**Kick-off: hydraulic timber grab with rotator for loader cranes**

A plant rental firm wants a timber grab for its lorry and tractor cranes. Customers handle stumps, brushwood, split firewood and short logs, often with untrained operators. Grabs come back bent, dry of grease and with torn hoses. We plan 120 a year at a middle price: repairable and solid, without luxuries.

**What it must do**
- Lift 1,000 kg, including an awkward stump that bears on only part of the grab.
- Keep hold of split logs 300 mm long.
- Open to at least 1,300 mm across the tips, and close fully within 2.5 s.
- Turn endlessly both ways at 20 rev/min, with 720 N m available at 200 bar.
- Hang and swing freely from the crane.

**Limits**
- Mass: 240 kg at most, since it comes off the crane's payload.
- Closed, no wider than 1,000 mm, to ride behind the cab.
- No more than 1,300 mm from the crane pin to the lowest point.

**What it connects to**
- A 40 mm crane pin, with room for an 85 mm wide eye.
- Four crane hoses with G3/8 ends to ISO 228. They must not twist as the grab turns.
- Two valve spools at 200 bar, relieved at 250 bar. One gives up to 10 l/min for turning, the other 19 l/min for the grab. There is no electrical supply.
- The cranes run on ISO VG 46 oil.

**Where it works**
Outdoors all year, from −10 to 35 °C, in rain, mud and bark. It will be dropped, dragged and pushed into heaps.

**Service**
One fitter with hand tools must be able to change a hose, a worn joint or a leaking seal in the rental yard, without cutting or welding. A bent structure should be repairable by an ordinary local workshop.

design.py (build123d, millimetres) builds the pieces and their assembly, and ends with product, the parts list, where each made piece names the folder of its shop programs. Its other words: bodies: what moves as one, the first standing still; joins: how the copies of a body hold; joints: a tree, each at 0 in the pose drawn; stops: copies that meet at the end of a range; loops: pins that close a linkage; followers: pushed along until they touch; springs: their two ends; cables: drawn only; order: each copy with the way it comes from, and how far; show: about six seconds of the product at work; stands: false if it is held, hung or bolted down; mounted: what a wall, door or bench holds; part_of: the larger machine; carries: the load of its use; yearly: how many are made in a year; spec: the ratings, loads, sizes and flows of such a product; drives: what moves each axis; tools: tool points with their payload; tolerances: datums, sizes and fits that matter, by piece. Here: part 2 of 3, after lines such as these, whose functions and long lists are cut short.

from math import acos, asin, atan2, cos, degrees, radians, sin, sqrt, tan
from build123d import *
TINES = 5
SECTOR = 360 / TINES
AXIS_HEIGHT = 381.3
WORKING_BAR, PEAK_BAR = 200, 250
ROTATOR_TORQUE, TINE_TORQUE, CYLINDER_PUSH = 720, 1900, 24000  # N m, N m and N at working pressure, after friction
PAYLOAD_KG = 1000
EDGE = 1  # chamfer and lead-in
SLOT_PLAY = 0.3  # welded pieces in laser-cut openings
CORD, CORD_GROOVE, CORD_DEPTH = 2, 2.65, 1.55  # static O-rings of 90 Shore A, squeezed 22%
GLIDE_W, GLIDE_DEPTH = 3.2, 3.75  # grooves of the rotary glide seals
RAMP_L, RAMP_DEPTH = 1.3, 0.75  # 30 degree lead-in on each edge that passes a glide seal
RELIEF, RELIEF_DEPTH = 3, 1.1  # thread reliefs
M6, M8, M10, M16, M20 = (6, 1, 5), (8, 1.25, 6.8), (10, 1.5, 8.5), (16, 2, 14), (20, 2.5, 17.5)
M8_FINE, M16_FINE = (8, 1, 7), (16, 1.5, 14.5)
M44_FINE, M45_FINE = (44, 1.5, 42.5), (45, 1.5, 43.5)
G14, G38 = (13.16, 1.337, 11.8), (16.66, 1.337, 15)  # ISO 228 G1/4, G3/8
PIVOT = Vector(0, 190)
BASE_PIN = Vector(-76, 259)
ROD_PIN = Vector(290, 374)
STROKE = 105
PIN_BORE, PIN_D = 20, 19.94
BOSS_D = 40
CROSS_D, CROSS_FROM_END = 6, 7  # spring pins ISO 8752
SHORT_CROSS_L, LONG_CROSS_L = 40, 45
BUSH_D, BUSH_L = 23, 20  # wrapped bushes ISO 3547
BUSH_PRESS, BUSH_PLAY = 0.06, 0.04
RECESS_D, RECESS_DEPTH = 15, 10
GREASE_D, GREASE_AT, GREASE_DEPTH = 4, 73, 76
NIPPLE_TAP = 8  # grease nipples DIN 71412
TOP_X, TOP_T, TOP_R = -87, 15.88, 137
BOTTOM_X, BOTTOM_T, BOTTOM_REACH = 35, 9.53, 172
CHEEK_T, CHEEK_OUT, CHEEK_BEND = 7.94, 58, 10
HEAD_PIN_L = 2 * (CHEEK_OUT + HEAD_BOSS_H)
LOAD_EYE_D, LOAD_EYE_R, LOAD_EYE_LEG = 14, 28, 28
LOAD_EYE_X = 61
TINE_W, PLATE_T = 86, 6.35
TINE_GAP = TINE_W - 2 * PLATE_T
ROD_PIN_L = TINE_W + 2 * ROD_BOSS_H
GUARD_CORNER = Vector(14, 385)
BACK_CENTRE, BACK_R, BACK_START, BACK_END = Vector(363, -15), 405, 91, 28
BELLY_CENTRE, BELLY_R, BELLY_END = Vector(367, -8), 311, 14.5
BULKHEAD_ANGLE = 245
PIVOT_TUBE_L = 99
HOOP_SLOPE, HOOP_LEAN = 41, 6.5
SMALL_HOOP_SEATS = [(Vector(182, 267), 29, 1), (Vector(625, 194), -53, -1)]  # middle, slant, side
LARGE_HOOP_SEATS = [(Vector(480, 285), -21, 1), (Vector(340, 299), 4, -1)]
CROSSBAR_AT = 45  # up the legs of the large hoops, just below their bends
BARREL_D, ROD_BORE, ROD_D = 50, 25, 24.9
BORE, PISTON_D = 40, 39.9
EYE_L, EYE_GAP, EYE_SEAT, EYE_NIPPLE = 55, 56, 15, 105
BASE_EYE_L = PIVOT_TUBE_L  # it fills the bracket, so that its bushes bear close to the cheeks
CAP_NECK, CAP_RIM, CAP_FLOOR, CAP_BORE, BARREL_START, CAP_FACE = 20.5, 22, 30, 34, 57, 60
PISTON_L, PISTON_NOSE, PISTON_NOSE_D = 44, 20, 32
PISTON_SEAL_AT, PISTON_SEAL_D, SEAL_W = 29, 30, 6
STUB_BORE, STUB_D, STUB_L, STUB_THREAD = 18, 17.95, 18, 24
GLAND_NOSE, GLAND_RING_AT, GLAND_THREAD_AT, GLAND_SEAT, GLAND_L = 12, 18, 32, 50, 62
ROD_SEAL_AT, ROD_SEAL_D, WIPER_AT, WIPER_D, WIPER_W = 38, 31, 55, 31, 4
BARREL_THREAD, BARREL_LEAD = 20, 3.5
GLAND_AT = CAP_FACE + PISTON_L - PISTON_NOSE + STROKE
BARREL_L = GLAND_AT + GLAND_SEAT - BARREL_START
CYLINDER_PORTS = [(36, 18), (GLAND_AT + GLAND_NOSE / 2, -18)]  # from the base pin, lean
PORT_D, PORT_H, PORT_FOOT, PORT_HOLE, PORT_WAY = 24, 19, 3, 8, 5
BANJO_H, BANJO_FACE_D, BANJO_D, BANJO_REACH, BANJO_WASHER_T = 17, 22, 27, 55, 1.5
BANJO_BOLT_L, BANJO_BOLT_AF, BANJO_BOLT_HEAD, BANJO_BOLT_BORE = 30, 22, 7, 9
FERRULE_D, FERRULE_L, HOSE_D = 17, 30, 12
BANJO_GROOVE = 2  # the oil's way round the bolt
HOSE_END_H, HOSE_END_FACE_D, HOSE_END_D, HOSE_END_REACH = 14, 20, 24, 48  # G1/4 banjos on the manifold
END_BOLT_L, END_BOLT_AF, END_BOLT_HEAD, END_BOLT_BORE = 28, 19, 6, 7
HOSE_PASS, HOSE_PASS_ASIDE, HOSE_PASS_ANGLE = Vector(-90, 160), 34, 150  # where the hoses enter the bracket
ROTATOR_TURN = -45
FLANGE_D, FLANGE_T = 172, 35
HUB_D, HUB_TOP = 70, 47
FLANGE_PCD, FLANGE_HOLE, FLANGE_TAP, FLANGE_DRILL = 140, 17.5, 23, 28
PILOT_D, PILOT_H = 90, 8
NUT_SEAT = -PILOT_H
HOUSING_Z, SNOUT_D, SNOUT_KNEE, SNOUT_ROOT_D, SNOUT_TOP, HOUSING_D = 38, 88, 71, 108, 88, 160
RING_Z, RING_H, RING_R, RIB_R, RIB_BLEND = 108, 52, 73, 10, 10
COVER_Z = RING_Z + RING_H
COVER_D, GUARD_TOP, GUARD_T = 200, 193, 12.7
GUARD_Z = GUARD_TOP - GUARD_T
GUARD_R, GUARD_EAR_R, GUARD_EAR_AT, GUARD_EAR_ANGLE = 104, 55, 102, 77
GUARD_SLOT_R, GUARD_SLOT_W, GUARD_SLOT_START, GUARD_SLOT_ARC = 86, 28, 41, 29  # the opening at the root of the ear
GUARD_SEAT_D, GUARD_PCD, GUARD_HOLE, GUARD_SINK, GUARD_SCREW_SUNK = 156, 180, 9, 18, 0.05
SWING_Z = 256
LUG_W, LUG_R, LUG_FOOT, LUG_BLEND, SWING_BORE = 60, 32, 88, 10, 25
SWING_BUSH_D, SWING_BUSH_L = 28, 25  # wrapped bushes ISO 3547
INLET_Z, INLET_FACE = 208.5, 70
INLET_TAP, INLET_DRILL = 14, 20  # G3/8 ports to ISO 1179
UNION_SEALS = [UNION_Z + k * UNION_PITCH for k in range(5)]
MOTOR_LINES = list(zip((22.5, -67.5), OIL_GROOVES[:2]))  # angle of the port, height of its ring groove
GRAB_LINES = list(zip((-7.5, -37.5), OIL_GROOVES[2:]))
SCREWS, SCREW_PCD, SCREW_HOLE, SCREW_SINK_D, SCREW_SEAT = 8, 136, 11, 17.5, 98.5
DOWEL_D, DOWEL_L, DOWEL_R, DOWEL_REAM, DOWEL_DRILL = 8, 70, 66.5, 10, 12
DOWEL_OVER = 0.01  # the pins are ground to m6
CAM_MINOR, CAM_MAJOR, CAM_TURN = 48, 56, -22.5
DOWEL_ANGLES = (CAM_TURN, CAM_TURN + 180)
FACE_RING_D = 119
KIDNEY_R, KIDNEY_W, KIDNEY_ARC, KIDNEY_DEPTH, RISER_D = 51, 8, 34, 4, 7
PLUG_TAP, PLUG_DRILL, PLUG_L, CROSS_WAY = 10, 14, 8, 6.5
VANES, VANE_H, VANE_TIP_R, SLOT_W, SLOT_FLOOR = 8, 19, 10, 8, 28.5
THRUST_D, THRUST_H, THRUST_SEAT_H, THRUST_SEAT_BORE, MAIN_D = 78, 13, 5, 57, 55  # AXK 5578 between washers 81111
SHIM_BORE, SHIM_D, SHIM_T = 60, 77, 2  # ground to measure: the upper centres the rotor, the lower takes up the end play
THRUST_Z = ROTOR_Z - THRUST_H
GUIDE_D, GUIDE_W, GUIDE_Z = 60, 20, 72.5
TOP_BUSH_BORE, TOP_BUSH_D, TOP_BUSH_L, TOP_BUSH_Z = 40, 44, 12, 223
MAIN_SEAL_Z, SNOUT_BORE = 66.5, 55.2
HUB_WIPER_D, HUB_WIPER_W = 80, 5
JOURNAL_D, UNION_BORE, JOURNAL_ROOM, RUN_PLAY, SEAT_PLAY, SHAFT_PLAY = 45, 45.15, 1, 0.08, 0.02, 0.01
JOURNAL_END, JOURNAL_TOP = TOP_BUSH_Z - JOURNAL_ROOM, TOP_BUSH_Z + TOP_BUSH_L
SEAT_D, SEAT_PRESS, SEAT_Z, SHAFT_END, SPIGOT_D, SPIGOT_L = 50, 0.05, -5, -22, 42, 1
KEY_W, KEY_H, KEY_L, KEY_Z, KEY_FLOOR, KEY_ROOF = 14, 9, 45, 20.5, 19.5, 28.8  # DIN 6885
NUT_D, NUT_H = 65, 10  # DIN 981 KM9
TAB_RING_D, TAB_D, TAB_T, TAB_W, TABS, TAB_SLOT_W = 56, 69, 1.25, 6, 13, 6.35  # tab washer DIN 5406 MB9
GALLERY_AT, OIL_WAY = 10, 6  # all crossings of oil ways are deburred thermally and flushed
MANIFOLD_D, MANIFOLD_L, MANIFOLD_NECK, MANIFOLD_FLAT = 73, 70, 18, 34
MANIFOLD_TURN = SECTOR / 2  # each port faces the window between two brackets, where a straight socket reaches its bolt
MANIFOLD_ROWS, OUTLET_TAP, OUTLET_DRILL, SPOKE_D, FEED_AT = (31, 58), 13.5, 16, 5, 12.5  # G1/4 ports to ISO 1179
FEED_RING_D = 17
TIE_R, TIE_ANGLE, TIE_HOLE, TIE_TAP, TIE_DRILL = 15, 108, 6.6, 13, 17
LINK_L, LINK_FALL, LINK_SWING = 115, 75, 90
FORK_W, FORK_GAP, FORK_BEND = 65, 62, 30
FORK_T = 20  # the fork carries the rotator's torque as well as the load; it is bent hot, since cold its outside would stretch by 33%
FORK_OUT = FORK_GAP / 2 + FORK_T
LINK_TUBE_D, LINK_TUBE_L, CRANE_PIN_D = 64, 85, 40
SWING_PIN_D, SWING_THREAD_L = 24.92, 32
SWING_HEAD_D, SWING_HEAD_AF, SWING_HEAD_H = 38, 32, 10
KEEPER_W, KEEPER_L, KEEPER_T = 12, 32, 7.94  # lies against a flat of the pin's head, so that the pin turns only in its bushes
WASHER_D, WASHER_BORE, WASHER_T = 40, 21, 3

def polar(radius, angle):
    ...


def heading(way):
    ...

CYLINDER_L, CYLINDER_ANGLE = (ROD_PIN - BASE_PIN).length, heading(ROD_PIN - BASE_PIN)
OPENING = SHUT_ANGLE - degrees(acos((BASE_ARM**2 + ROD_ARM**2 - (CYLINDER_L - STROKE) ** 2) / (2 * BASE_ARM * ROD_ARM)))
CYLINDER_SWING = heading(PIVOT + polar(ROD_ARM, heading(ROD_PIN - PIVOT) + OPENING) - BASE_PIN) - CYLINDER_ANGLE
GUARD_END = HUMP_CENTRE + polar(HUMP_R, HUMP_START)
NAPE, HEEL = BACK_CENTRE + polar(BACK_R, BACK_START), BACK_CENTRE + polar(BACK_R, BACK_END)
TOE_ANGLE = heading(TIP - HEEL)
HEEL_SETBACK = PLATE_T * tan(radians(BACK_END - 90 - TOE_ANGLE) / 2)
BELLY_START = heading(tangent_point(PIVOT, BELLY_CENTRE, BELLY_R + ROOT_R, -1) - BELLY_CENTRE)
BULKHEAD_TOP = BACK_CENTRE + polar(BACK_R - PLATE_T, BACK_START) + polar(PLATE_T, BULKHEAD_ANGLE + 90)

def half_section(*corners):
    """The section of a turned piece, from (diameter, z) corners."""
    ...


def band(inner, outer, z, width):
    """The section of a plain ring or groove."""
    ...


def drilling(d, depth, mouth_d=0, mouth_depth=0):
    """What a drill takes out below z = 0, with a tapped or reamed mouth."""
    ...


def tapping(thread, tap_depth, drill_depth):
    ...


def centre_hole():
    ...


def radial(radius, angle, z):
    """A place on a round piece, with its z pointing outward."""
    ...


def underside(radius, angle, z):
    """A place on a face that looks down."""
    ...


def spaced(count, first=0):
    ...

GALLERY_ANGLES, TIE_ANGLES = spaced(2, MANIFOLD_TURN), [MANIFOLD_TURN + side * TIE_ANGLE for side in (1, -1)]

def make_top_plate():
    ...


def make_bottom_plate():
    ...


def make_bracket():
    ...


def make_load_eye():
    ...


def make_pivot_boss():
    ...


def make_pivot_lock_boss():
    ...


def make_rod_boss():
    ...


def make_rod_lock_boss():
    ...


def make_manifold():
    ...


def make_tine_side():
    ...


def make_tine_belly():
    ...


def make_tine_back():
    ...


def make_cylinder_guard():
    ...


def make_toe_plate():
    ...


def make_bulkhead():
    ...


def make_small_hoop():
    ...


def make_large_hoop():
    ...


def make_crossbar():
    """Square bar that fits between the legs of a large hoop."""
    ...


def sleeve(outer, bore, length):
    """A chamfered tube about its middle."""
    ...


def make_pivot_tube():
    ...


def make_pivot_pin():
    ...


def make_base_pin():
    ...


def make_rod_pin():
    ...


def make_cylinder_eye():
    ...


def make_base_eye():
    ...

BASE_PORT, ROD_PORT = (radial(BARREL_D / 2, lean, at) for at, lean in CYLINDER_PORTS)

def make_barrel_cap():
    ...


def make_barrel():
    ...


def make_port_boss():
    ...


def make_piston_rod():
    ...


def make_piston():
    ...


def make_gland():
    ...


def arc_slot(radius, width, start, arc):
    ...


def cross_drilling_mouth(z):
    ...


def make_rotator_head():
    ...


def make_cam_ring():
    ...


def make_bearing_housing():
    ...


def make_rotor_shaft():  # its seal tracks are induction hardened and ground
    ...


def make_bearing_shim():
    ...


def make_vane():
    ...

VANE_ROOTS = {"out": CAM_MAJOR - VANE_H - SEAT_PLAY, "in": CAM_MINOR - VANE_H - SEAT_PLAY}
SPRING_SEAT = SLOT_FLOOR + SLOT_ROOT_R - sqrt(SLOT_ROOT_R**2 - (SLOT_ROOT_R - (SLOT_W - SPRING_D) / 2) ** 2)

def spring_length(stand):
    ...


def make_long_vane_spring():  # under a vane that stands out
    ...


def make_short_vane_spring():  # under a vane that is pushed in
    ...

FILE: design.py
def make_flange_hub():
    with BuildPart() as hub:
        revolve(half_section((SEAT_D, -PILOT_H), (PILOT_D - 2 * EDGE, -PILOT_H), (PILOT_D, EDGE - PILOT_H), (PILOT_D, 0), (FLANGE_D, 0),
                             (FLANGE_D, FLANGE_T - 2 * EDGE), (FLANGE_D - 4 * EDGE, FLANGE_T), (HUB_D + 4 * EDGE, FLANGE_T),
                             (HUB_D, FLANGE_T + 2 * EDGE), (HUB_D, HUB_TOP - RAMP_L), (HUB_D - 2 * RAMP_DEPTH, HUB_TOP),
                             (SEAT_D + EDGE, HUB_TOP), (SEAT_D, HUB_TOP - EDGE / 2)), Axis.Z)
        Box(KEY_W, 2 * KEY_ROOF, 2 * HUB_TOP, mode=Mode.SUBTRACT)
        with Locations(*[underside(FLANGE_PCD / 2, angle, 0) for angle in spaced(TINES, SECTOR / 2)]):
            add(tapping(M16, FLANGE_TAP, FLANGE_DRILL), mode=Mode.SUBTRACT)
    return hub.part


def hose_guard_outline():
    slant = degrees(asin((GUARD_R - GUARD_EAR_R) / GUARD_EAR_AT))
    ear, turn = polar(GUARD_EAR_AT, GUARD_EAR_ANGLE), GUARD_EAR_ANGLE - 90
    with BuildSketch() as outline:
        with BuildLine():
            CenterArc((0, 0), GUARD_R, turn + 180 - slant, 180 + 2 * slant)
            CenterArc(ear, GUARD_EAR_R, turn + slant, 180 - 2 * slant)
            for angle in (turn + slant, turn + 180 - slant):
                Line(polar(GUARD_R, angle), ear + polar(GUARD_EAR_R, angle))
        make_face()
        Circle(GUARD_SEAT_D / 2 + SLOT_PLAY, mode=Mode.SUBTRACT)
        add(arc_slot(GUARD_SLOT_R, GUARD_SLOT_W, GUARD_SLOT_START, GUARD_SLOT_ARC), mode=Mode.SUBTRACT)
    return outline.sketch


def make_hose_guard():
    with BuildPart() as guard:
        extrude(hose_guard_outline(), amount=GUARD_T, dir=(0, 0, 1))
        with Locations((0, 0, GUARD_T)), PolarLocations(GUARD_PCD / 2, 4):
            CounterSinkHole(GUARD_HOLE / 2, GUARD_SINK / 2, counter_sink_angle=90)
    return guard.part


# ================================================================ swing link: the pin along z, the crane toward +x
FORK_BRIDGE = LINK_L - (LINK_TUBE_D + FORK_T) / 2


def make_link_fork():
    half = (FORK_GAP + FORK_T) / 2
    with BuildPart() as fork:
        with BuildLine(Plane.XZ) as path:
            FilletPolyline((0, -half), (FORK_BRIDGE, -half), (FORK_BRIDGE, half), (0, half), radius=FORK_BEND)
        with BuildSketch(Plane.YZ):
            with Locations((0, -half)):
                Rectangle(FORK_W, FORK_T)
        sweep(path=path.line)
        with Locations((0, 0, half), (0, 0, -half)):
            Cylinder(FORK_W / 2, FORK_T)
        Hole(SWING_BORE / 2)
    return fork.part


def make_link_tube():
    with BuildPart() as tube:
        add(sleeve(LINK_TUBE_D, CRANE_PIN_D, LINK_TUBE_L))
        with Locations(radial(LINK_TUBE_D / 2, 0, 0)):
            Hole(M8_FINE[0] / 2, LINK_TUBE_D / 2)
    return tube.part


SWING_SHANK = 2 * FORK_OUT + SLOT_PLAY


def make_swing_pin():
    end = SWING_SHANK + SWING_THREAD_L
    with BuildPart() as pin:
        revolve(half_section((0, -SWING_HEAD_H), (SWING_HEAD_D, -SWING_HEAD_H), (SWING_HEAD_D, 0), (SWING_PIN_D, 0),
                             (SWING_PIN_D, SWING_SHANK - EDGE / 2), (SWING_PIN_D - EDGE, SWING_SHANK), (M20[0], SWING_SHANK),
                             (M20[0], end - 2 * EDGE), (M20[0] - 4 * EDGE, end), (0, end)), Axis.Z)
        chamfer(pin.edges().sort_by(Axis.Z)[0], EDGE)
        with PolarLocations(SWING_HEAD_AF / 2, 2, 90):
            Box(SWING_HEAD_D, SWING_HEAD_D, SWING_HEAD_H, align=(Align.MIN, Align.CENTER, Align.MAX), mode=Mode.SUBTRACT)
        with Locations((0, 0, end)):
            add(centre_hole(), mode=Mode.SUBTRACT)
        # Grease goes in at the head and comes out between the bushes, square to the load
        with Locations(underside(0, 0, -SWING_HEAD_H)):
            add(tapping(M8_FINE, NIPPLE_TAP, SWING_HEAD_H + FORK_OUT + GREASE_D), mode=Mode.SUBTRACT)
        with Locations(radial(SWING_PIN_D / 2, 0, FORK_OUT)):
            add(drilling(GREASE_D, SWING_PIN_D / 2), mode=Mode.SUBTRACT)
    return pin.part


def make_pin_keeper():
    with BuildPart() as keeper:
        with BuildSketch():
            RectangleRounded(KEEPER_W, KEEPER_L, 2 * EDGE)
        extrude(amount=KEEPER_T)
    return keeper.part


# ================================================================ bought parts
def ring(bore, outer, length):
    with BuildPart() as part:
        revolve(band(bore, outer, 0, length), Axis.Z)
    return part.part


def make_o_ring(bore):
    with BuildPart() as o_ring:
        Torus((bore + CORD) / 2, CORD / 2)
    return o_ring.part


def make_lip_seal(seat, face, width):
    """A seal in a groove of diameter seat, with its lip pressed on the diameter face."""
    section = face - seat
    with BuildPart() as seal:
        revolve(half_section((seat, 0), (seat + 0.7 * section, 0), (seat + 1.18 * section, 0.35 * width), (seat + 1.18 * section, 0.5 * width),
                             (seat + 0.7 * section, 0.85 * width), (seat, 0.85 * width)), Axis.Z)
    return seal.part


def hexagon(across_flats, z=0):
    with BuildSketch(Plane.XY.offset(z)) as outline:
        RegularPolygon(across_flats / 2, 6, major_radius=False)
    return outline.sketch


def make_cap_screw(d, length, head_d, key):
    with BuildPart() as screw:
        revolve(half_section((0, -length), (d, -length), (d, 0), (head_d, 0), (head_d, 0.9 * d), (head_d - 0.2 * d, d), (0, d)), Axis.Z)
        extrude(hexagon(key, d), amount=-0.55 * d, mode=Mode.SUBTRACT)
    return screw.part


def make_countersunk_screw(d, length, head_d, key):
    with BuildPart() as screw:
        revolve(half_section((0, -length), (d, -length), (d, (d - head_d) / 2), (head_d, 0), (0, 0)), Axis.Z)
        extrude(hexagon(key), amount=-0.44 * d, mode=Mode.SUBTRACT)
    return screw.part


def make_screw_plug(d, key):  # its taper thread is drawn straight
    with BuildPart() as plug:
        Cylinder(d / 2, PLUG_L, align=(Align.CENTER, Align.CENTER, Align.MAX))
        extrude(hexagon(key), amount=-PLUG_L / 2, mode=Mode.SUBTRACT)
    return plug.part


def make_port_plug():
    with BuildPart() as plug:
        revolve(half_section((0, -10), (G38[0], -10), (G38[0], 0), (25, 0), (25, 3), (23, 4), (0, 4)), Axis.Z)
    return plug.part


def make_lock_nut():
    with BuildPart() as nut:
        extrude(hexagon(30), amount=24)
        revolve(half_section((20, 0), (30, 0), (35, 2), (35, 16), (30, 18), (28.2, 18), (28.2, 22), (24, 24), (20, 24)), Axis.Z, mode=Mode.INTERSECT)
    return nut.part


def make_shaft_nut():
    with BuildPart() as nut:
        revolve(band(M45_FINE[0], NUT_D, 0, NUT_H), Axis.Z)
        with PolarLocations(NUT_D / 2, 4):
            Box(5, 6, 2 * NUT_H, mode=Mode.SUBTRACT)
    return nut.part


def make_tab_washer():  # drawn as locked, with its spare tabs flat
    """Its tongue lies in the shaft's slot, and one tab is bent into a notch of the nut."""
    outward, bend = (Align.MIN, Align.CENTER), NUT_D / 2 - EDGE
    with BuildPart() as washer:
        with BuildSketch():
            Circle(TAB_RING_D / 2)
            for angle in spaced(TABS):
                Rectangle(TAB_D / 2 if angle else bend, TAB_W - EDGE, rotation=angle, align=outward)
            Circle((M45_FINE[0] + RUN_PLAY) / 2, mode=Mode.SUBTRACT)
            with PolarLocations(KEY_FLOOR + EDGE / 2, 1, 90):
                Rectangle(TAB_W, TAB_W, align=outward)
        extrude(amount=-TAB_T)
        with Locations((bend, 0)):
            Box(TAB_T, TAB_W - EDGE, TAB_D / 2 - bend + TAB_T, align=(Align.MAX, Align.CENTER, Align.MAX))
    return washer.part


def make_key():
    with BuildPart() as key:
        with BuildSketch():
            SlotOverall(KEY_L, KEY_W)
        extrude(amount=KEY_H)
    return key.part


def make_dowel():
    with BuildPart() as dowel:
        Cylinder((DOWEL_D + DOWEL_OVER) / 2, DOWEL_L, align=(Align.CENTER, Align.CENTER, Align.MIN))
        chamfer(dowel.edges().filter_by(GeomType.CIRCLE), 0.6)
    return dowel.part


def make_spring_pin(length):
    with BuildPart() as pin:
        Cylinder(CROSS_D / 2 + SEAT_PLAY, length)
        Hole(CROSS_D / 2 - 1.2)
    return pin.part


def make_grease_nipple():
    with BuildPart() as nipple:
        revolve(half_section((0, -5.5), (M8_FINE[0], -5.5), (M8_FINE[0], 3), (4.5, 5.5), (6.5, 7.5), (6.5, 8.5), (4, 10.5), (0, 10.5)), Axis.Z)
        extrude(hexagon(9), amount=3)
    return nipple.part


def banjo_end(size, height, face_d, ball_d, reach):
    """Crimped hose end; its tail points along -x."""
    shoulder = ball_d - face_d
    with BuildPart() as banjo:
        revolve(half_section((0, 0), (face_d, 0), (ball_d, shoulder), (ball_d, height - shoulder), (face_d, height), (0, height)), Axis.Z)
        with Locations(radial(reach, 180, height / 2)):
            inward = (Align.CENTER, Align.CENTER, Align.MAX)
            Cylinder(FERRULE_D / 2, FERRULE_L, align=inward)
            Cylinder(height / 3, reach, align=inward)
            Cylinder(PORT_WAY / 2, reach, align=inward, mode=Mode.SUBTRACT)
        Hole(size[0] / 2 + 0.1)
        revolve(band(PORT_WAY, size[0] + 2 * BANJO_GROOVE, height / 4, height / 2), Axis.Z, mode=Mode.SUBTRACT)
    return banjo.part


def make_banjo():
    return banjo_end(G38, BANJO_H, BANJO_FACE_D, BANJO_D, BANJO_REACH)


def make_hose_end():
    return banjo_end(G14, HOSE_END_H, HOSE_END_FACE_D, HOSE_END_D, HOSE_END_REACH)


BANJO_GRIP, HOSE_END_GRIP = BANJO_H + 2 * BANJO_WASHER_T, HOSE_END_H + 2 * BANJO_WASHER_T


def hollow_bolt(size, grip, length, across_flats, head, bore):
    with BuildPart() as bolt:
        extrude(hexagon(across_flats), amount=head)
        revolve(half_section((across_flats - 1, head), (across_flats + 5, head - 1.7), (across_flats + 5, head)), Axis.Z, mode=Mode.SUBTRACT)
        revolve(half_section((0, 0), (size[0], 0), (size[0], -length), (bore, -length), (bore, -4), (0, -4)), Axis.Z)
        with Locations(radial(0, 0, -grip / 2)):
            Hole(PORT_WAY / 2)
    return bolt.part


def make_banjo_bolt():
    return hollow_bolt(G38, BANJO_GRIP, BANJO_BOLT_L, BANJO_BOLT_AF, BANJO_BOLT_HEAD, BANJO_BOLT_BORE)


def make_hose_end_bolt():
    return hollow_bolt(G14, HOSE_END_GRIP, END_BOLT_L, END_BOLT_AF, END_BOLT_HEAD, END_BOLT_BORE)


def wrapped_bush(bore, outer, length):
    """With its bore as fitted, and its outside as it is before pressing."""
    return ring(bore + BUSH_PLAY, outer + BUSH_PRESS, length)


# ================================================================ places
FLIP = Rot(180, 0, 0)
STATIONS = [Pos(0, 0, AXIS_HEIGHT) * Rot(90 + angle, 0, 0) for angle in spaced(TINES)]  # x along the axis, y outward, z along the pins
ROTOR = Location(Plane((TOP_X, 0, AXIS_HEIGHT), x_dir=(0, 0, 1), z_dir=(-1, 0, 0)))
STATOR = ROTOR * Rot(0, 0, ROTATOR_TURN)
SWING = STATOR * radial(0, 0, SWING_Z)
LINK = SWING * Rot(0, 0, LINK_FALL)
SWING_PIN = LINK * Pos(0, 0, -FORK_OUT) * Rot(0, 0, 90)
LINK_TUBE = LINK * Location(Plane((LINK_L, 0, 0), x_dir=(0, 0, 1), z_dir=(0, -1, 0)))
CYLINDER = Location(Plane(BASE_PIN, x_dir=polar(1, CYLINDER_ANGLE + 90), z_dir=polar(1, CYLINDER_ANGLE)))
PISTON, GLAND = CYLINDER * Pos(0, 0, GLAND_AT - PISTON_L), CYLINDER * Pos(0, 0, GLAND_AT)
EYES = [Pos(BASE_PIN) * Rot(0, 0, CYLINDER_ANGLE), Pos(ROD_PIN) * Rot(0, 0, CYLINDER_ANGLE + 180) * FLIP]
PORTS = [CYLINDER * port for port in (BASE_PORT, ROD_PORT)]
BANJOS = [port * Pos(0, 0, PORT_H + BANJO_WASHER_T) for port in PORTS]
MANIFOLD = ROTOR * Pos(0, 0, SHAFT_END) * Rot(0, 0, MANIFOLD_TURN)
# A station's two hoses start at the ports on either side of it.
OUTLETS = [Rot(-side * MANIFOLD_TURN, 0, 0) * Location(Plane((TOP_X - SHAFT_END + row, MANIFOLD_FLAT, 0), x_dir=(0, 0, -side), z_dir=(0, 1, 0)))
           for row, side in zip(MANIFOLD_ROWS, (1, -1))]
HOSE_ENDS = [outlet * Pos(0, 0, BANJO_WASHER_T) for outlet in OUTLETS]
THRUSTS = [Pos(0, 0, THRUST_Z), Pos(0, 0, HUB_TOP + THRUST_H) * FLIP]  # on the back of each fixed washer
BUSHES = [Pos(pin) * side * Pos(0, 0, length / 2 - EDGE - BUSH_L)
          for pin, length in ((PIVOT, PIVOT_TUBE_L), (BASE_PIN, BASE_EYE_L), (ROD_PIN, EYE_L)) for side in (Pos(), FLIP)]
SWING_BUSHES = [SWING * side * Pos(0, 0, (LUG_W - EDGE) / 2 - SWING_BUSH_L) for side in (Pos(), FLIP)]
NIPPLES = [Pos(PIVOT) * Pos(0, 0, HEAD_PIN_L / 2 - RECESS_DEPTH), *[eye * radial(BOSS_D / 2, EYE_NIPPLE, 0) for eye in EYES]]
VANE_STANDS = [(angle, "out" if abs(cos(radians(angle - CAM_TURN))) > 0.7 else "in") for angle in spaced(VANES)]
CROSS_PLUGS = [STATOR * radial(cross_drilling_mouth(z) - EDGE, way, z) for angle, z in MOTOR_LINES for way in spaced(2, angle)]
INLETS = [STATOR * radial(INLET_FACE, angle, INLET_Z) for angle, _ in MOTOR_LINES + GRAB_LINES]
KEYS = [ROTOR * radial(KEY_FLOOR, angle, KEY_Z) for angle in spaced(2, 90)]


def copies(part, places):
    return [place * part for place in places]


def on_tines(part, *places):
    """Copies at the same places of each of the five stations."""
    return [station * place * part for station in STATIONS for place in places]


def on_circle(part, frame, radius, angles, z, turn=Pos()):
    return [frame * Pos(polar(radius, angle) + Vector(0, 0, z)) * turn * part for angle in angles]


def strip_place(start, angle):
    """A plate that runs from a point of the tine's outline, with its thickness to the right."""
    return Location(Plane(start, x_dir=polar(1, angle), z_dir=polar(1, angle - 90)))


def hoop_place(middle, slant, side):
    return Location(Plane(middle + Vector(0, 0, side * TINE_W / 2), x_dir=polar(side, slant), z_dir=(0, 0, side)))


def crossbar_place(*seat):
    """The middle of a crossbar, which leans with its hoop."""
    return hoop_place(*seat) * Rot(HOOP_LEAN, 0, 0) * Pos(0, 0, CROSSBAR_AT)


def cross_place(pin, length):
    return Pos(pin) * radial(0, 0, CROSS_FROM_END - length / 2)


if __name__ == "__main__":
    assembly = Compound(children=[
        STATOR * make_rotator_head(),  # Rotator head-1
        STATOR * Pos(0, 0, RING_Z) * make_cam_ring(),  # Cam ring-1
        STATOR * make_bearing_housing(),  # Bearing housing-1
        STATOR * Pos(0, 0, GUARD_Z) * make_hose_guard(),  # Hose guard-1
        *on_circle(make_countersunk_screw(8, 25, 17.9, 5), STATOR, GUARD_PCD / 2, spaced(4), GUARD_TOP - GUARD_SCREW_SUNK),  # Guard screw
        *on_circle(make_cap_screw(10, 80, 16, 8), STATOR, SCREW_PCD / 2, spaced(SCREWS), SCREW_SEAT, FLIP),  # Housing screw
        *on_circle(make_dowel(), STATOR, DOWEL_R, DOWEL_ANGLES, RING_Z + (RING_H - DOWEL_L) / 2),  # Dowel
        *copies(make_o_ring(FACE_RING_D - CORD), [STATOR * Pos(0, 0, z - CORD_DEPTH / 2) for z in (RING_Z, COVER_Z)]),  # Face O-ring
        STATOR * Pos(0, 0, MAIN_SEAL_Z) * make_lip_seal(MAIN_D + 2 * GLIDE_DEPTH, MAIN_D, GLIDE_W),  # Shaft seal-1
        *copies(make_lip_seal(JOURNAL_D + 2 * GLIDE_DEPTH, JOURNAL_D, GLIDE_W), [STATOR * Pos(0, 0, z - GLIDE_W / 2) for z in UNION_SEALS]),  # Union seal
        STATOR * Pos(0, 0, HOUSING_Z + EDGE + HUB_WIPER_W) * FLIP * make_lip_seal(HUB_WIPER_D + BUSH_PRESS, HUB_D, HUB_WIPER_W),  # Hub wiper-1
        STATOR * Pos(0, 0, GUIDE_Z) * wrapped_bush(MAIN_D, GUIDE_D, GUIDE_W),  # Shaft bush-1
        STATOR * Pos(0, 0, TOP_BUSH_Z) * wrapped_bush(TOP_BUSH_BORE, TOP_BUSH_D, TOP_BUSH_L),  # Journal bush-1
        *copies(wrapped_bush(SWING_BORE, SWING_BUSH_D, SWING_BUSH_L), SWING_BUSHES),  # Swing bush
        *copies(make_bearing_shim(), [STATOR * thrust * Pos(0, 0, -SHIM_T) for thrust in THRUSTS]),  # Bearing shim
        *copies(ring(THRUST_SEAT_BORE, THRUST_D, THRUST_SEAT_H), [STATOR * thrust for thrust in THRUSTS]),  # Thrust bearing seat
        *copies(make_screw_plug(M8_FINE[0], 4), CROSS_PLUGS),  # Cross plug
        *copies(make_port_plug(), INLETS),  # Port plug
        *copies(ring(MAIN_D, THRUST_D, THRUST_H - THRUST_SEAT_H), [ROTOR * thrust * Pos(0, 0, THRUST_SEAT_H) for thrust in THRUSTS]),  # Thrust bearing race
        ROTOR * make_rotor_shaft(),  # Rotor shaft-1
        *copies(make_vane(), [STATOR * radial(VANE_ROOTS[stand], angle, RING_Z + RING_H / 2) for angle, stand in VANE_STANDS]),  # Vane
        *copies(make_long_vane_spring(), [STATOR * radial(SPRING_SEAT, angle, RING_Z + RING_H / 2) for angle, stand in VANE_STANDS if stand == "out"]),  # Long vane spring
        *copies(make_short_vane_spring(), [STATOR * radial(SPRING_SEAT, angle, RING_Z + RING_H / 2) for angle, stand in VANE_STANDS if stand == "in"]),  # Short vane spring
        *on_circle(make_screw_plug(G14[0], 7), ROTOR, GALLERY_AT, GALLERY_ANGLES, JOURNAL_TOP),  # Gallery plug
        *copies(make_key(), KEYS),  # Key
        ROTOR * make_flange_hub(),  # Flange hub-1
        ROTOR * Pos(0, 0, NUT_SEAT) * make_tab_washer(),  # Tab washer-1
        ROTOR * Pos(0, 0, NUT_SEAT - TAB_T - NUT_H) * make_shaft_nut(),  # Shaft nut-1
        MANIFOLD * make_manifold(),  # Manifold-1
        *on_circle(make_o_ring(FEED_RING_D - 2 * CORD), MANIFOLD, GALLERY_AT, spaced(2), -CORD_DEPTH / 2),  # Feed O-ring
        *on_circle(make_cap_screw(6, 80, 10, 5), MANIFOLD, TIE_R, (TIE_ANGLE, -TIE_ANGLE), -MANIFOLD_L, FLIP),  # Manifold screw
        *on_circle(make_cap_screw(16, 35, 24, 14), ROTOR, FLANGE_PCD / 2, spaced(TINES, SECTOR / 2), -TOP_T, FLIP),  # Flange screw
        ROTOR * Pos(0, 0, -TOP_T) * make_top_plate(),  # Top plate-1
        ROTOR * Pos(0, 0, TOP_X - BOTTOM_X - BOTTOM_T) * make_bottom_plate(),  # Bottom plate-1
        ROTOR * Pos(0, 0, TOP_X - LOAD_EYE_X) * Rot(0, 0, SECTOR / 2) * make_load_eye(),  # Load eye-1
        *on_tines(make_bracket(), Pos()),  # Bracket
        *on_tines(make_pivot_boss(), Pos(PIVOT) * Pos(0, 0, CHEEK_OUT)),  # Pivot boss
        *on_tines(make_pivot_lock_boss(), Pos(PIVOT) * FLIP * Pos(0, 0, CHEEK_OUT)),  # Pivot lock boss
        *on_tines(make_pivot_boss(), Pos(BASE_PIN) * Pos(0, 0, CHEEK_OUT)),  # Base boss
        *on_tines(make_pivot_lock_boss(), Pos(BASE_PIN) * FLIP * Pos(0, 0, CHEEK_OUT)),  # Base lock boss
        *on_tines(make_pivot_pin(), Pos(PIVOT)),  # Pivot pin
        *on_tines(make_base_pin(), Pos(BASE_PIN)),  # Base pin
        *on_tines(make_rod_pin(), Pos(ROD_PIN)),  # Rod pin
        *on_tines(make_spring_pin(SHORT_CROSS_L), cross_place(PIVOT, HEAD_PIN_L)),  # Short roll pin
        *on_tines(make_spring_pin(LONG_CROSS_L), cross_place(BASE_PIN, HEAD_PIN_L), cross_place(ROD_PIN, ROD_PIN_L)),  # Long roll pin
        *on_tines(make_tine_side(), Pos(0, 0, -TINE_W / 2), Pos(0, 0, TINE_GAP / 2)),  # Tine side
        *on_tines(make_tine_belly(), strip_place(BELLY_CENTRE + polar(BELLY_R + PLATE_T, BELLY_START), BELLY_START - 90)),  # Tine belly
        *on_tines(make_tine_back(), strip_place(NAPE, BACK_START - 90)),  # Tine back
        *on_tines(make_cylinder_guard(), strip_place(GUARD_CORNER, heading(GUARD_END - GUARD_CORNER))),  # Cylinder guard
        *on_tines(make_toe_plate(), strip_place(HEEL + polar(HEEL_SETBACK, TOE_ANGLE), TOE_ANGLE)),  # Toe plate
        *on_tines(make_bulkhead(), strip_place(BULKHEAD_TOP, BULKHEAD_ANGLE)),  # Bulkhead
        *on_tines(make_pivot_tube(), Pos(PIVOT)),  # Pivot tube
        *on_tines(make_rod_boss(), Pos(ROD_PIN) * Pos(0, 0, TINE_W / 2)),  # Rod boss
        *on_tines(make_rod_lock_boss(), Pos(ROD_PIN) * FLIP * Pos(0, 0, TINE_W / 2)),  # Rod lock boss
        *on_tines(make_small_hoop(), *[hoop_place(*seat) for seat in SMALL_HOOP_SEATS]),  # Small hoop
        *on_tines(make_large_hoop(), *[hoop_place(*seat) for seat in LARGE_HOOP_SEATS]),  # Large hoop
        *on_tines(make_crossbar(), *[crossbar_place(*seat) for seat in LARGE_HOOP_SEATS]),  # Crossbar
        *on_tines(wrapped_bush(PIN_BORE, BUSH_D, BUSH_L), *BUSHES),  # Bush
        *on_tines(make_base_eye(), EYES[0]),  # Base eye
        *on_tines(make_cylinder_eye(), EYES[1]),  # Cylinder eye
        *on_tines(make_barrel_cap(), CYLINDER),  # Barrel cap
        *on_tines(make_barrel(), CYLINDER * Pos(0, 0, BARREL_START)),  # Barrel
        *on_tines(make_port_boss(), *PORTS),  # Port boss
        *on_tines(make_piston_rod(), GLAND),  # Piston rod
        *on_tines(make_piston(), PISTON),  # Piston
        *on_tines(make_gland(), GLAND),  # Gland
        *on_tines(make_lip_seal(PISTON_SEAL_D, BORE, SEAL_W), PISTON * Pos(0, 0, PISTON_SEAL_AT)),  # Piston seal
        *on_tines(make_lip_seal(ROD_SEAL_D, ROD_D, SEAL_W), GLAND * Pos(0, 0, ROD_SEAL_AT)),  # Rod seal
        *on_tines(make_lip_seal(WIPER_D, ROD_D, WIPER_W), GLAND * Pos(0, 0, WIPER_AT)),  # Wiper
        *on_tines(make_o_ring(36.5), GLAND * Pos(0, 0, GLAND_RING_AT)),  # Gland O-ring
        *on_tines(make_o_ring(14.5), GLAND * Pos(0, 0, -STUB_L / 2)),  # Piston O-ring
        *on_tines(make_banjo(), *BANJOS),  # Banjo
        *on_tines(ring(17, BANJO_FACE_D, BANJO_WASHER_T), *[banjo * Pos(0, 0, z) for banjo in BANJOS for z in (-BANJO_WASHER_T, BANJO_H)]),  # Banjo washer
        *on_tines(make_banjo_bolt(), *[port * Pos(0, 0, PORT_H + BANJO_GRIP) for port in PORTS]),  # Banjo bolt
        *on_tines(make_hose_end(), *HOSE_ENDS),  # Hose end
        *on_tines(ring(13.5, HOSE_END_FACE_D, BANJO_WASHER_T), *[end * Pos(0, 0, z) for end in HOSE_ENDS for z in (-BANJO_WASHER_T, HOSE_END_H)]),  # Hose end washer
        *on_tines(make_hose_end_bolt(), *[outlet * Pos(0, 0, HOSE_END_GRIP) for outlet in OUTLETS]),  # Hose end bolt
        *on_tines(make_grease_nipple(), *NIPPLES),  # Grease nipple
        LINK_TUBE * radial(LINK_TUBE_D / 2, 0, 0) * make_grease_nipple(),  # Grease nipple-16
        SWING_PIN * underside(0, 0, -SWING_HEAD_H) * make_grease_nipple(),  # Grease nipple-17
        LINK * make_link_fork(),  # Link fork-1
        LINK * Pos((SWING_HEAD_AF + KEEPER_W + EDGE) / 2, 0, -FORK_OUT - KEEPER_T) * make_pin_keeper(),  # Pin keeper-1
        LINK_TUBE * make_link_tube(),  # Link tube-1
        SWING_PIN * make_swing_pin(),  # Swing pin-1
        LINK * Pos(0, 0, SWING_SHANK - FORK_OUT) * ring(WASHER_BORE, WASHER_D, WASHER_T),  # Swing washer-1
        LINK * Pos(0, 0, SWING_SHANK - FORK_OUT + WASHER_T) * make_lock_nut(),  # Swing nut-1
    ])


# ================================================================ product
S355, C45, CRMO, IRON = "structural steel S355", "steel C45", "alloy steel 42CrMo4", "ductile iron"  # 42CrMo4 is bought quenched and tempered
HARD_STEEL = "wear steel 450 HB"  # round bar that is sold hardened to 45 HRC
RED, BLACK, ZINC = "#d8232a paint", "black paint", "zinc steel"
NUMBERS = range(1, TINES + 1)
LOAD_POINT = [LOAD_EYE_X + LOAD_EYE_R, 0, AXIS_HEIGHT]

UP, DOWN, OUT, ALONG, BACK = (0, 0, 1), (0, 0, -1), (0, 1, 0), (1, 0, 0), (-1, 0, 0)


def point(frame, at=(0, 0, 0)):
    return list((frame * Pos(Vector(at))).position)


def way(frame, along=UP):
    return list(Vector(point(frame, along)) - frame.position)


def of(name, n, count=1):
    """The names of a piece's copies at station n, which has count of them."""
    return [f"{name}-{(n - 1) * count + k + 1}" for k in range(count)]


def every(name, count):
    return of(name, 1, count)


def made(material, finish, *names):
    return {name: {"folder": name.lower().replace(" ", "_"), "material": material, "finish": finish} for name in names}


def thread(size, male, start, end):
    return [{"male": male, "d": size[0], "pitch": size[1], "from": [0, 0, start], "to": [0, 0, end]}]


def bought(name, material, finish, grams, threads=None):
    return {"bought": name, "material": material, "finish": finish, "grams": grams, **({"threads": threads} if threads else {})}


def put(names, frame=None, along=UP, travel=60):
    step = {"put": [names] if isinstance(names, str) else list(names)}
    return {**step, "from": way(frame, along), "travel": travel} if frame else step


THRUST_BEARING = "needle thrust bearing AXK 5578 with washers WS and GS 81111, 55 x 78 x 13"
pieces = {
    **made(S355, RED, "Top plate", "Bottom plate", "Bracket", "Load eye", "Pivot boss", "Pivot lock boss", "Base boss", "Base lock boss",
           "Tine side", "Tine belly", "Tine back", "Cylinder guard", "Toe plate", "Bulkhead", "Pivot tube", "Rod boss", "Rod lock boss",
           "Small hoop", "Large hoop", "Crossbar"),
    **made(S355, BLACK, "Cylinder eye", "Base eye", "Barrel cap", "Barrel", "Port boss", "Manifold", "Hose guard", "Link fork", "Link tube", "Pin keeper"),
    **made(IRON, BLACK, "Rotator head", "Bearing housing", "Gland"),
    **made(IRON, "cast iron", "Piston"),
    **made(C45, BLACK, "Piston rod"),  # its neck is black; the hard chrome stays bright where it runs through the gland
    **made(HARD_STEEL, BLACK, "Cam ring"),
    **made(CRMO, BLACK, "Flange hub"),
    **made(CRMO, "steel", "Rotor shaft", "Bearing shim"),
    **made(CRMO, RED, "Pivot pin"),
    **made(CRMO, ZINC, "Base pin", "Rod pin", "Swing pin"),
    **made("tool steel O1", "steel", "Vane"),
    **made("spring steel", "steel", "Long vane spring", "Short vane spring"),  # one spring, listed at its two fitted lengths
    # Socket screws are of class 10.9.
    "Guard screw": {"bought": "ISO10642 M8x25", "finish": "blackened steel"},
    "Housing screw": {"bought": "ISO4762 M10x80", "finish": "blackened steel"},
    "Manifold screw": {"bought": "ISO4762 M6x80"},
    "Flange screw": {"bought": "ISO4762 M16x35"},
    "Dowel": bought("hardened dowel pin ISO 8734 A 8 m6 x 70", "bearing steel 100Cr6", "steel", 27),
    "Swing nut": {"bought": "ISO7040 M20"},
    "Face O-ring": {"bought": "ORING 117x2", "material": "rubber NBR"},
    "Feed O-ring": {"bought": "ORING 13x2", "material": "rubber NBR"},
    "Gland O-ring": {"bought": "ORING 36.5x2", "material": "rubber NBR"},
    "Piston O-ring": {"bought": "ORING 14.5x2", "material": "rubber NBR"},
    "Piston seal": bought("double-acting polyurethane piston seal 40 x 30 x 6", "TPU", "black rubber", 4),
    "Rod seal": bought("polyurethane rod seal 25 x 31 x 6", "TPU", "black rubber", 2),
    "Wiper": bought("wiper seal NBR 25 x 31 x 4", "rubber NBR", "black rubber", 1),
    "Bush": bought("wrapped bronze bush ISO 3547 20 x 23 x 20", "phosphor bronze", "bronze", 18),
    "Shaft seal": bought("rotary glide seal 55 x 62.5 x 3.2, polyurethane slipper with NBR energiser, 300 bar", "TPU", "black rubber", 2),
    "Union seal": bought("rotary glide seal 45 x 52.5 x 3.2, polyurethane slipper with NBR energiser, 300 bar", "TPU", "black rubber", 2),
    "Hub wiper": bought("steel-cased wiper seal NBR 70 x 80 x 5", "rubber NBR", "black rubber", 14),
    "Shaft bush": bought("wrapped bronze bush ISO 3547 55 x 60 x 20", "phosphor bronze", "bronze", 79),
    "Journal bush": bought("wrapped bronze bush ISO 3547 40 x 44 x 12", "phosphor bronze", "bronze", 28),
    "Swing bush": bought("wrapped bronze bush ISO 3547 25 x 28 x 25", "phosphor bronze", "bronze", 27),
    # The upper thrust bearing runs in the motor's oil; the lower is packed with grease behind the wiper.
    "Thrust bearing seat": bought(THRUST_BEARING, "bearing steel 100Cr6", "steel", 87),
    "Thrust bearing race": bought(THRUST_BEARING, "bearing steel 100Cr6", "steel", 134),  # with the needle cage
    "Key": bought("parallel key DIN 6885 A 14 x 9 x 45", C45, "steel", 42),
    "Tab washer": bought("tab lock washer DIN 5406 MB9", "steel", "steel", 13),
    "Shaft nut": bought("shaft nut DIN 981 KM9, M45 x 1.5", "steel", "steel", 120, thread(M45_FINE, False, 0, NUT_H)),
    "Cross plug": bought("screw plug DIN 906 M8 x 1", "steel", "blackened steel", 3, thread(M8_FINE, True, 0, -PLUG_L)),
    "Gallery plug": bought("screw plug DIN 906 R1/4", "steel", "blackened steel", 7, thread(G14, True, 0, -PLUG_L)),
    "Port plug": bought("threaded dust plug G3/8", "HDPE", "#10a060 plastic", 4, thread(G38, True, 0, -10)),  # until the crane's hoses go on
    "Short roll pin": bought("spring pin ISO 8752 6 x 40", "steel", RED, 6),
    "Long roll pin": bought("spring pin ISO 8752 6 x 45", "steel", ZINC, 6),
    "Grease nipple": bought("grease nipple DIN 71412 A M8 x 1", "steel", ZINC, 5, thread(M8_FINE, True, 0, -5.5)),
    "Banjo": bought("crimped banjo hose end 3/8, DN6", "steel", ZINC, 85),
    "Banjo washer": bought("soft iron sealing washer DIN 7603 17 x 22 x 1.5", "steel", ZINC, 1),
    "Banjo bolt": bought("banjo bolt G3/8", "steel", ZINC, 55, thread(G38, True, -BANJO_H, -BANJO_BOLT_L)),
    "Hose end": bought("crimped banjo hose end 1/4, DN6", "steel", BLACK, 65),
    "Hose end washer": bought("self-centring bonded sealing washer G1/4, 13.5 x 18 x 1.5", "steel", ZINC, 1),
    "Hose end bolt": bought("banjo bolt G1/4", "steel", BLACK, 32, thread(G14, True, -HOSE_END_H, -END_BOLT_L)),
    "Swing washer": bought("plain washer 21 x 40 x 3", "steel", ZINC, 21),
}
pieces["Base boss"]["folder"], pieces["Base lock boss"]["folder"] = "pivot_boss", "pivot_lock_boss"
pieces["Barrel"]["threads"] = thread(M44_FINE, False, BARREL_L, BARREL_L - BARREL_THREAD)
pieces["Gland"]["threads"] = thread(M44_FINE, True, GLAND_THREAD_AT, GLAND_SEAT - RELIEF)
pieces["Piston"]["threads"] = thread(M16_FINE, False, 0, PISTON_L - STUB_L)
pieces["Piston rod"]["threads"] = thread(M16_FINE, True, -STUB_L - STUB_THREAD, -STUB_L - RELIEF)

VANE_SPRINGS = [f"{'Long' if stand == 'out' else 'Short'} vane spring-{[s for _, s in VANE_STANDS[:k + 1]].count(stand)}"
                for k, (_, stand) in enumerate(VANE_STANDS)]
VANE_SLOTS = [STATOR * radial(SPRING_SEAT, angle, RING_Z + RING_H / 2) for angle, _ in VANE_STANDS]
HEAD_BOSSES = ("Pivot boss", "Base boss", "Pivot lock boss", "Base lock boss")
TINE_PLATES = ("Tine belly", "Bulkhead", "Tine back", "Toe plate", "Cylinder guard")

bodies = {
    "rotator": ["Rotator head-1"],
    "link": ["Link fork-1", "Link tube-1", "Pin keeper-1", "Swing pin-1", "Swing washer-1", "Swing nut-1", "Grease nipple-16", "Grease nipple-17"],
    "head": ["Rotor shaft-1", "Flange hub-1", "Tab washer-1", "Shaft nut-1", "Manifold-1", "Top plate-1", "Bottom plate-1", "Load eye-1",
             *every("Thrust bearing race", 2), *every("Gallery plug", 2), *every("Key", 2), *every("Feed O-ring", 2),
             *every("Manifold screw", 2), *every("Flange screw", TINES), *VANE_SPRINGS],
}
# Welds are MAG, with a throat of 4 on tines and cylinders and 5 on head and pin keeper; the beads are not drawn
# Both grooves between the link's tube and its fork are filled in three passes, to a face 14 wide.
# Screws, pistons and glands go in with thread locker, taper plugs with sealant; they stand as plain threads
joins = [
    ["Link tube-1", "Link fork-1", "weld"],
    ["Pin keeper-1", "Link fork-1", "weld"],
    ["Load eye-1", "Bottom plate-1", "weld"],
    ["Flange hub-1", "Rotor shaft-1", "press"],
    *[[piece, "Bearing housing-1", "press"] for piece in ("Shaft bush-1", "Hub wiper-1")],
    *[[bush, "Rotator head-1", "press"] for bush in ("Journal bush-1", *every("Swing bush", 2))],
    *[[dowel, "Cam ring-1", "press"] for dowel in every("Dowel", 2)],  # m6 in H7; both ends stand in blind holes
]
joints = [
    {"name": "swing", "type": "hinge", "on": "rotator", "moves": "link", "at": point(SWING), "axis": way(SWING, DOWN),
     "range": [LINK_FALL - LINK_SWING, LINK_FALL + LINK_SWING], "holds_by": "load"},
    {"name": "rotate", "type": "hinge", "on": "rotator", "moves": "head", "at": point(ROTOR, (0, 0, RING_Z)), "axis": list(ALONG)},
]
# The vane motor takes 272 cm3 a turn, which gives 865 N m at 200 bar before friction. The crane's shut valve is its brake.
# At 20 rpm it swallows 5.4 l/min, and at 200 bar about 8 l/min of warm oil passes the rotor's faces.
drives = [{"joint": "rotate", "by": ["Cam ring-1", "Rotor shaft-1"], "rated": ROTATOR_TORQUE, "peak": ROTATOR_TORQUE * PEAK_BAR / WORKING_BAR, "speed": 120}]
loops, stops, followers, springs, hoses = [], [], [], [], []

for n, (slot, spring, (_, stand)) in enumerate(zip(VANE_SLOTS, VANE_SPRINGS, VANE_STANDS), 1):
    lift = CAM_MAJOR - CAM_MINOR
    bodies[f"vane {n}"] = [f"Vane-{n}"]
    joints.append({"name": f"vane {n}", "type": "slide", "on": "head", "moves": f"vane {n}", "at": point(slot), "axis": way(slot),
                   "range": [-lift, 0] if stand == "out" else [0, lift]})
    followers.append({"joint": f"vane {n}", "between": [f"Vane-{n}", "Cam ring-1"], "toward": 1})
    springs.append({"copy": spring, "from": ["head", point(slot)], "to": [f"vane {n}", point(slot, (0, 0, spring_length(stand)))]})

for n, station in zip(NUMBERS, STATIONS):
    tine, barrel, rod, pin_axis = f"tine {n}", f"barrel {n}", f"rod {n}", way(station)
    sides, bushes, nipples, roll_pins = of("Tine side", n, 2), of("Bush", n, 6), of("Grease nipple", n, 3), of("Long roll pin", n, 2)
    eyes = f"Base eye-{n}", f"Cylinder eye-{n}"
    bodies["head"] += [*[f"{name}-{n}" for name in ("Bracket", *HEAD_BOSSES, "Pivot pin", "Base pin", "Short roll pin")],
                       roll_pins[0], nipples[0], *of("Hose end", n, 2), *of("Hose end bolt", n, 2), *of("Hose end washer", n, 4)]
    bodies[tine] = [*sides, *[f"{name}-{n}" for name in (*TINE_PLATES, "Pivot tube", "Rod boss", "Rod lock boss", "Rod pin")],
                    *of("Small hoop", n, 2), *of("Large hoop", n, 2), *of("Crossbar", n, 2), *bushes[:2], roll_pins[1]]
    bodies[barrel] = [*[f"{name}-{n}" for name in ("Barrel", "Barrel cap", "Gland", "Gland O-ring", "Rod seal", "Wiper")], eyes[0], *bushes[2:4],
                      nipples[1], *of("Port boss", n, 2), *of("Banjo", n, 2), *of("Banjo bolt", n, 2), *of("Banjo washer", n, 4)]
    bodies[rod] = [*[f"{name}-{n}" for name in ("Piston rod", "Piston", "Piston seal", "Piston O-ring")], eyes[1], *bushes[4:], nipples[2]]
    joins += [
        *[[f"Bracket-{n}", other, "weld"] for other in ("Top plate-1", "Bottom plate-1", *[f"{boss}-{n}" for boss in HEAD_BOSSES])],
        *[[f"{plate}-{n}", side, "weld"] for plate in (*TINE_PLATES, "Pivot tube") for side in sides],
        *[[f"{end}-{n}", f"{plate}-{n}", "weld"] for end in ("Bulkhead", "Toe plate") for plate in ("Tine belly", "Tine back")],
        *[[piece, side, "weld"] for pair in (of("Small hoop", n, 2), of("Large hoop", n, 2), (f"Rod boss-{n}", f"Rod lock boss-{n}"))
          for piece, side in zip(pair, reversed(sides))],
        *[[bar, large, "weld"] for bar, large in zip(of("Crossbar", n, 2), of("Large hoop", n, 2))],
        [f"Barrel cap-{n}", f"Barrel-{n}", "weld"],
        *[[boss, f"{seat}-{n}", "weld"] for boss, seat in zip(of("Port boss", n, 2), ("Barrel cap", "Barrel"))],
        [eyes[0], f"Barrel cap-{n}", "weld"],
        [eyes[1], f"Piston rod-{n}", "weld"],
        *[[bush, (f"Pivot tube-{n}", *eyes)[k // 2], "press"] for k, bush in enumerate(bushes)],
        [f"Short roll pin-{n}", f"Pivot lock boss-{n}", "press"],
        [roll_pins[0], f"Base lock boss-{n}", "press"],
        [roll_pins[1], f"Rod lock boss-{n}", "press"],
    ]
    joints += [
        {"name": tine, "type": "hinge", "on": "head", "moves": tine, "at": point(station, PIVOT), "axis": pin_axis, "range": [0, OPENING]},
        {"name": barrel, "type": "hinge", "on": "head", "moves": barrel, "at": point(station, BASE_PIN), "axis": pin_axis, "range": [0, CYLINDER_SWING]},
        {"name": rod, "type": "slide", "on": barrel, "moves": rod, "at": point(station * GLAND), "axis": way(station * CYLINDER), "range": [-STROKE, 0]},
    ]
    loops.append({"between": [rod, tine], "at": point(station, ROD_PIN), "axis": pin_axis})
    stops += [{"joint": rod, "at": 0, "between": [f"Piston-{n}", f"Gland-{n}"]},
              {"joint": rod, "at": -STROKE, "between": [f"Piston-{n}", f"Barrel cap-{n}"]}]
    # At 200 bar a cylinder closes with 25 kN and opens with 15 kN before friction, on a lever of 88 to 103 mm.
    drives.append({"joint": rod, "by": [f"Barrel-{n}", f"Piston rod-{n}"], "rated": CYLINDER_PUSH, "peak": CYLINDER_PUSH * PEAK_BAR / WORKING_BAR, "speed": 50})
    for end, banjo, (at, _), side in zip(HOSE_ENDS, BANJOS, CYLINDER_PORTS, (1, -1)):
        tail = station * banjo * Pos(-BANJO_REACH, 0, BANJO_H / 2)
        aside = Vector(0, 0, side * HOSE_PASS_ASIDE)
        run = at - CYLINDER_PORTS[0][0]
        hoses.append({"d": HOSE_D, "finish": "black rubber", "through": [
            ["head", point(station * end, (-HOSE_END_REACH, 0, HOSE_END_H / 2)), way(station * end, BACK)],
            ["head", point(station, HOSE_PASS + aside), way(station, polar(1, HOSE_PASS_ANGLE))],
            *[[barrel, point(tail, (-back, 0, 0)), way(tail, ALONG)] for back in sorted({run, 0}, reverse=True)],
        ]})


def oil(inlet, outlet):
    return {"of": "hydraulic oil", "bar": WORKING_BAR, "in": inlet, "out": outlet, "bore": 4}


inlet_mouths = [point(inlet, (0, 0, -INLET_TAP)) for inlet in INLETS]
flows = [
    *[oil(mouth, point(STATOR * radial(KIDNEY_R, angle + 180, COVER_Z + KIDNEY_DEPTH))) for mouth, (angle, _) in zip(inlet_mouths, MOTOR_LINES)],
    *[oil(mouth, point(STATIONS[0] * end, (-FERRULE_L, 0, HOSE_END_H / 2))) for mouth, end in zip(inlet_mouths[2:], HOSE_ENDS)],
]


def head_steps():
    steps = [put("Bottom plate-1"), put("Load eye-1", ROTOR, DOWN)]
    for n, station in zip(NUMBERS, STATIONS):
        steps += [{"group": f"bracket {n}", "steps": [
            put(f"Bracket-{n}"),
            put([f"{boss}-{n}" for boss in HEAD_BOSSES[:2]], station, UP),
            put([f"{boss}-{n}" for boss in HEAD_BOSSES[2:]], station, DOWN)]},
            put(f"@bracket {n}", station, OUT, 250)]
    return steps + [put("Top plate-1", ROTOR, UP, 150)]


def thrust_steps(n, side):
    """A shim and its bearing slip in by hand, and come out again while the shim is ground to measure."""
    return [put(f"Bearing shim-{n}", ROTOR, side, 100), put([f"Thrust bearing seat-{n}", f"Thrust bearing race-{n}"], ROTOR, side, 100)]


def rotator_steps():
    shaft = [put("Rotor shaft-1"), put(every("Gallery plug", 2), ROTOR)]
    cam = [put("Cam ring-1"), put(every("Dowel", 2), ROTOR, UP, 80)]
    cover = [put("Rotator head-1"), put("Journal bush-1", ROTOR, DOWN, 90), put("Swing bush-1", SWING, UP, 120), put("Swing bush-2", SWING, DOWN, 120),
             *[put(f"Cross plug-{n}", plug) for n, plug in enumerate(CROSS_PLUGS, 1)], put(every("Union seal", len(UNION_SEALS)), ROTOR, DOWN, 90)]
    steps = [put("Bearing housing-1"), put("Shaft bush-1", ROTOR), put("Shaft seal-1", ROTOR, DOWN), *thrust_steps(1, UP), put("Face O-ring-1", ROTOR),
             {"group": "shaft", "steps": shaft}, put("@shaft", ROTOR, UP, 150), {"group": "cam", "steps": cam}, put("@cam", ROTOR, UP, 150)]
    # The cam ring is on first. One vane at a time, its spring pinched into its pocket by a thin finger, slides down its slot and stays there.
    for n, (slot, spring) in enumerate(zip(VANE_SLOTS, VANE_SPRINGS), 1):
        steps += [{"group": f"vane {n}", "steps": [put(f"Vane-{n}"), put(spring, slot, DOWN)]}, put(f"@vane {n}", ROTOR, UP, 150)]
    return steps + [
        put("Face O-ring-2", ROTOR, UP, 100),
        {"group": "cover", "steps": cover}, put("@cover", ROTOR, UP, 100),
        put(every("Housing screw", SCREWS), ROTOR, DOWN, 200),
        put("Hose guard-1", ROTOR, UP, 130), put(every("Guard screw", 4), ROTOR, UP, 140),
        *[put(f"Port plug-{n}", inlet, UP, 100) for n, inlet in enumerate(INLETS, 1)],
        *thrust_steps(2, DOWN),
        *[{"put": [f"Key-{n}"], "path": [way(key, (0, 0, KEY_H - EDGE)), way(ROTOR, (0, 0, -100))]} for n, key in enumerate(KEYS, 1)],
        put("Hub wiper-1", ROTOR, DOWN, 100),
        put("Flange hub-1", ROTOR, DOWN, 100), put("Tab washer-1", ROTOR, DOWN), put("Shaft nut-1", ROTOR, DOWN),
        {"group": "manifold", "steps": [put("Manifold-1"), put(every("Feed O-ring", 2), ROTOR)]},
        put("@manifold", ROTOR, DOWN), put(every("Manifold screw", 2), ROTOR, DOWN, 100),
    ]


def cylinder_steps(n, station):
    axis = station * CYLINDER
    eyes, bushes, nipples = (f"Base eye-{n}", f"Cylinder eye-{n}"), of("Bush", n, 6), of("Grease nipple", n, 3)
    gland = [put(f"Gland-{n}"), put(f"Rod seal-{n}", axis), put(f"Wiper-{n}", axis), put(f"Gland O-ring-{n}", axis, DOWN)]
    rod = [put(f"Piston rod-{n}"), put(eyes[1], axis), put(bushes[4], station), put(bushes[5], station, DOWN), put(nipples[2], station * NIPPLES[2]),
           {"group": f"gland {n}", "steps": gland}, put(f"@gland {n}", axis, DOWN, 130), put(f"Piston O-ring-{n}", axis, DOWN),
           put(f"Piston-{n}", axis, DOWN), put(f"Piston seal-{n}", axis, DOWN)]
    return [put(f"Barrel-{n}"), put(f"Barrel cap-{n}", axis, DOWN), put(eyes[0], axis, DOWN),
            *[put(boss, station * port) for boss, port in zip(of("Port boss", n, 2), PORTS)],
            put(bushes[2], station), put(bushes[3], station, DOWN), put(nipples[1], station * NIPPLES[1]),
            {"group": f"rod {n}", "steps": rod}, put(f"@rod {n}", axis, UP, 130)]


def manifold_hose_steps(n, station):
    """Each hose is fed straight down its empty bracket; washers and bolt come through the window beside it."""
    ends, washers, bolts = of("Hose end", n, 2), of("Hose end washer", n, 4), of("Hose end bolt", n, 2)
    steps = []
    for k, outlet in enumerate(OUTLETS):
        steps += [put(washers[2 * k], station * outlet, UP, 400), put(ends[k], station, OUT, 400),
                  put(washers[2 * k + 1], station * outlet, UP, 400), put(bolts[k], station * outlet, UP, 400)]
    return steps


def tine_steps(n, station):
    """The cylinder is pinned and its hoses are bolted on in the open; then the tine slides over it."""
    sides, bushes, roll_pins, washers = of("Tine side", n, 2), of("Bush", n, 6), of("Long roll pin", n, 2), of("Banjo washer", n, 4)
    small, large = of("Small hoop", n, 2), of("Large hoop", n, 2)
    weldment = [put(sides[0]), *[put(f"{plate}-{n}", station, UP, 100) for plate in TINE_PLATES], put(sides[1], station),
                put(f"Pivot tube-{n}", station, UP, 120),
                put([f"Rod boss-{n}", small[0], large[0]], station), put([f"Rod lock boss-{n}", small[1], large[1]], station, DOWN),
                *[put(bar, station * crossbar_place(*seat), OUT) for bar, seat in zip(of("Crossbar", n, 2), LARGE_HOOP_SEATS)],
                put(bushes[0], station, UP, 220), put(bushes[1], station, DOWN, 220)]
    steps = [{"group": f"cylinder {n}", "steps": cylinder_steps(n, station)}, put(f"@cylinder {n}", station, OUT, 200),
             put(f"Base pin-{n}", station, UP, 170), put(roll_pins[0], station, BACK, 100)]
    for k, port in enumerate(PORTS):
        steps += [put(piece, station * port) for piece in (washers[2 * k], of("Banjo", n, 2)[k], washers[2 * k + 1], of("Banjo bolt", n, 2)[k])]
    return steps + [
        {"group": f"tine {n}", "steps": weldment}, put(f"@tine {n}", station * CYLINDER, UP, 500),
        put([f"Pivot pin-{n}", f"Rod pin-{n}"], station, UP, 170),
        put([f"Short roll pin-{n}", roll_pins[1]], station, BACK, 100),
        put(of("Grease nipple", n, 3)[0], station),
    ]


product = {
    "name": "Five-tine hydraulic crane timber grab with rotator",
    "yearly": 120,
    "part_of": "loader crane",
    "stands": False,
    "mounted": ["Rotator head-1"],  # the crane holds the link's tube, and the rotator hangs on the swing pin
    "pieces": pieces,
    "bodies": bodies,
    "joins": joins,
    "joints": joints,
    "loops": loops,
    "stops": stops,
    "followers": followers,
    "springs": springs,
    "drives": drives,
    "tools": [{"on": "Load eye-1", "at": LOAD_POINT, "payload_kg": PAYLOAD_KG}],
    # Supply: nothing is electric. Two spools of the crane's valve give oil at 200 bar to four G3/8 ports, and relieve them at 250.
    # The outer two ports feed the vane motor with up to 10 l/min. The inner two pass 19 l/min through the rotary union and the shaft
    # to the manifold, whose upper row closes the tines and whose lower row opens them.
    # Each cylinder has two compact DN6 hoses for a bend radius of 45, with free lengths of 310 and 480.
    # Between their ends they lie loose in the bracket and bow sideways as the tine opens; the points on the way hold nothing
    "cables": hoses,
    "order": [
        *head_steps(),
        {"group": "rotator", "steps": rotator_steps()},
        put("@rotator", ROTOR, UP, 200),
        put(every("Flange screw", TINES), ROTOR, DOWN, 220),
        *[step for n, station in zip(NUMBERS, STATIONS) for step in manifold_hose_steps(n, station)],
        *[step for n, station in zip(NUMBERS, STATIONS) for step in tine_steps(n, station)],
        {"group": "link", "steps": [put("Link fork-1"), put("Link tube-1", LINK, ALONG), put("Pin keeper-1", LINK, DOWN),
                                    put("Grease nipple-16", LINK_TUBE, ALONG)]},
        put("@link", ROTOR, UP, 120),
        put("Swing pin-1", LINK, DOWN, 150), put("Swing washer-1", LINK), put("Swing nut-1", LINK), put("Grease nipple-17", LINK, DOWN),
    ],
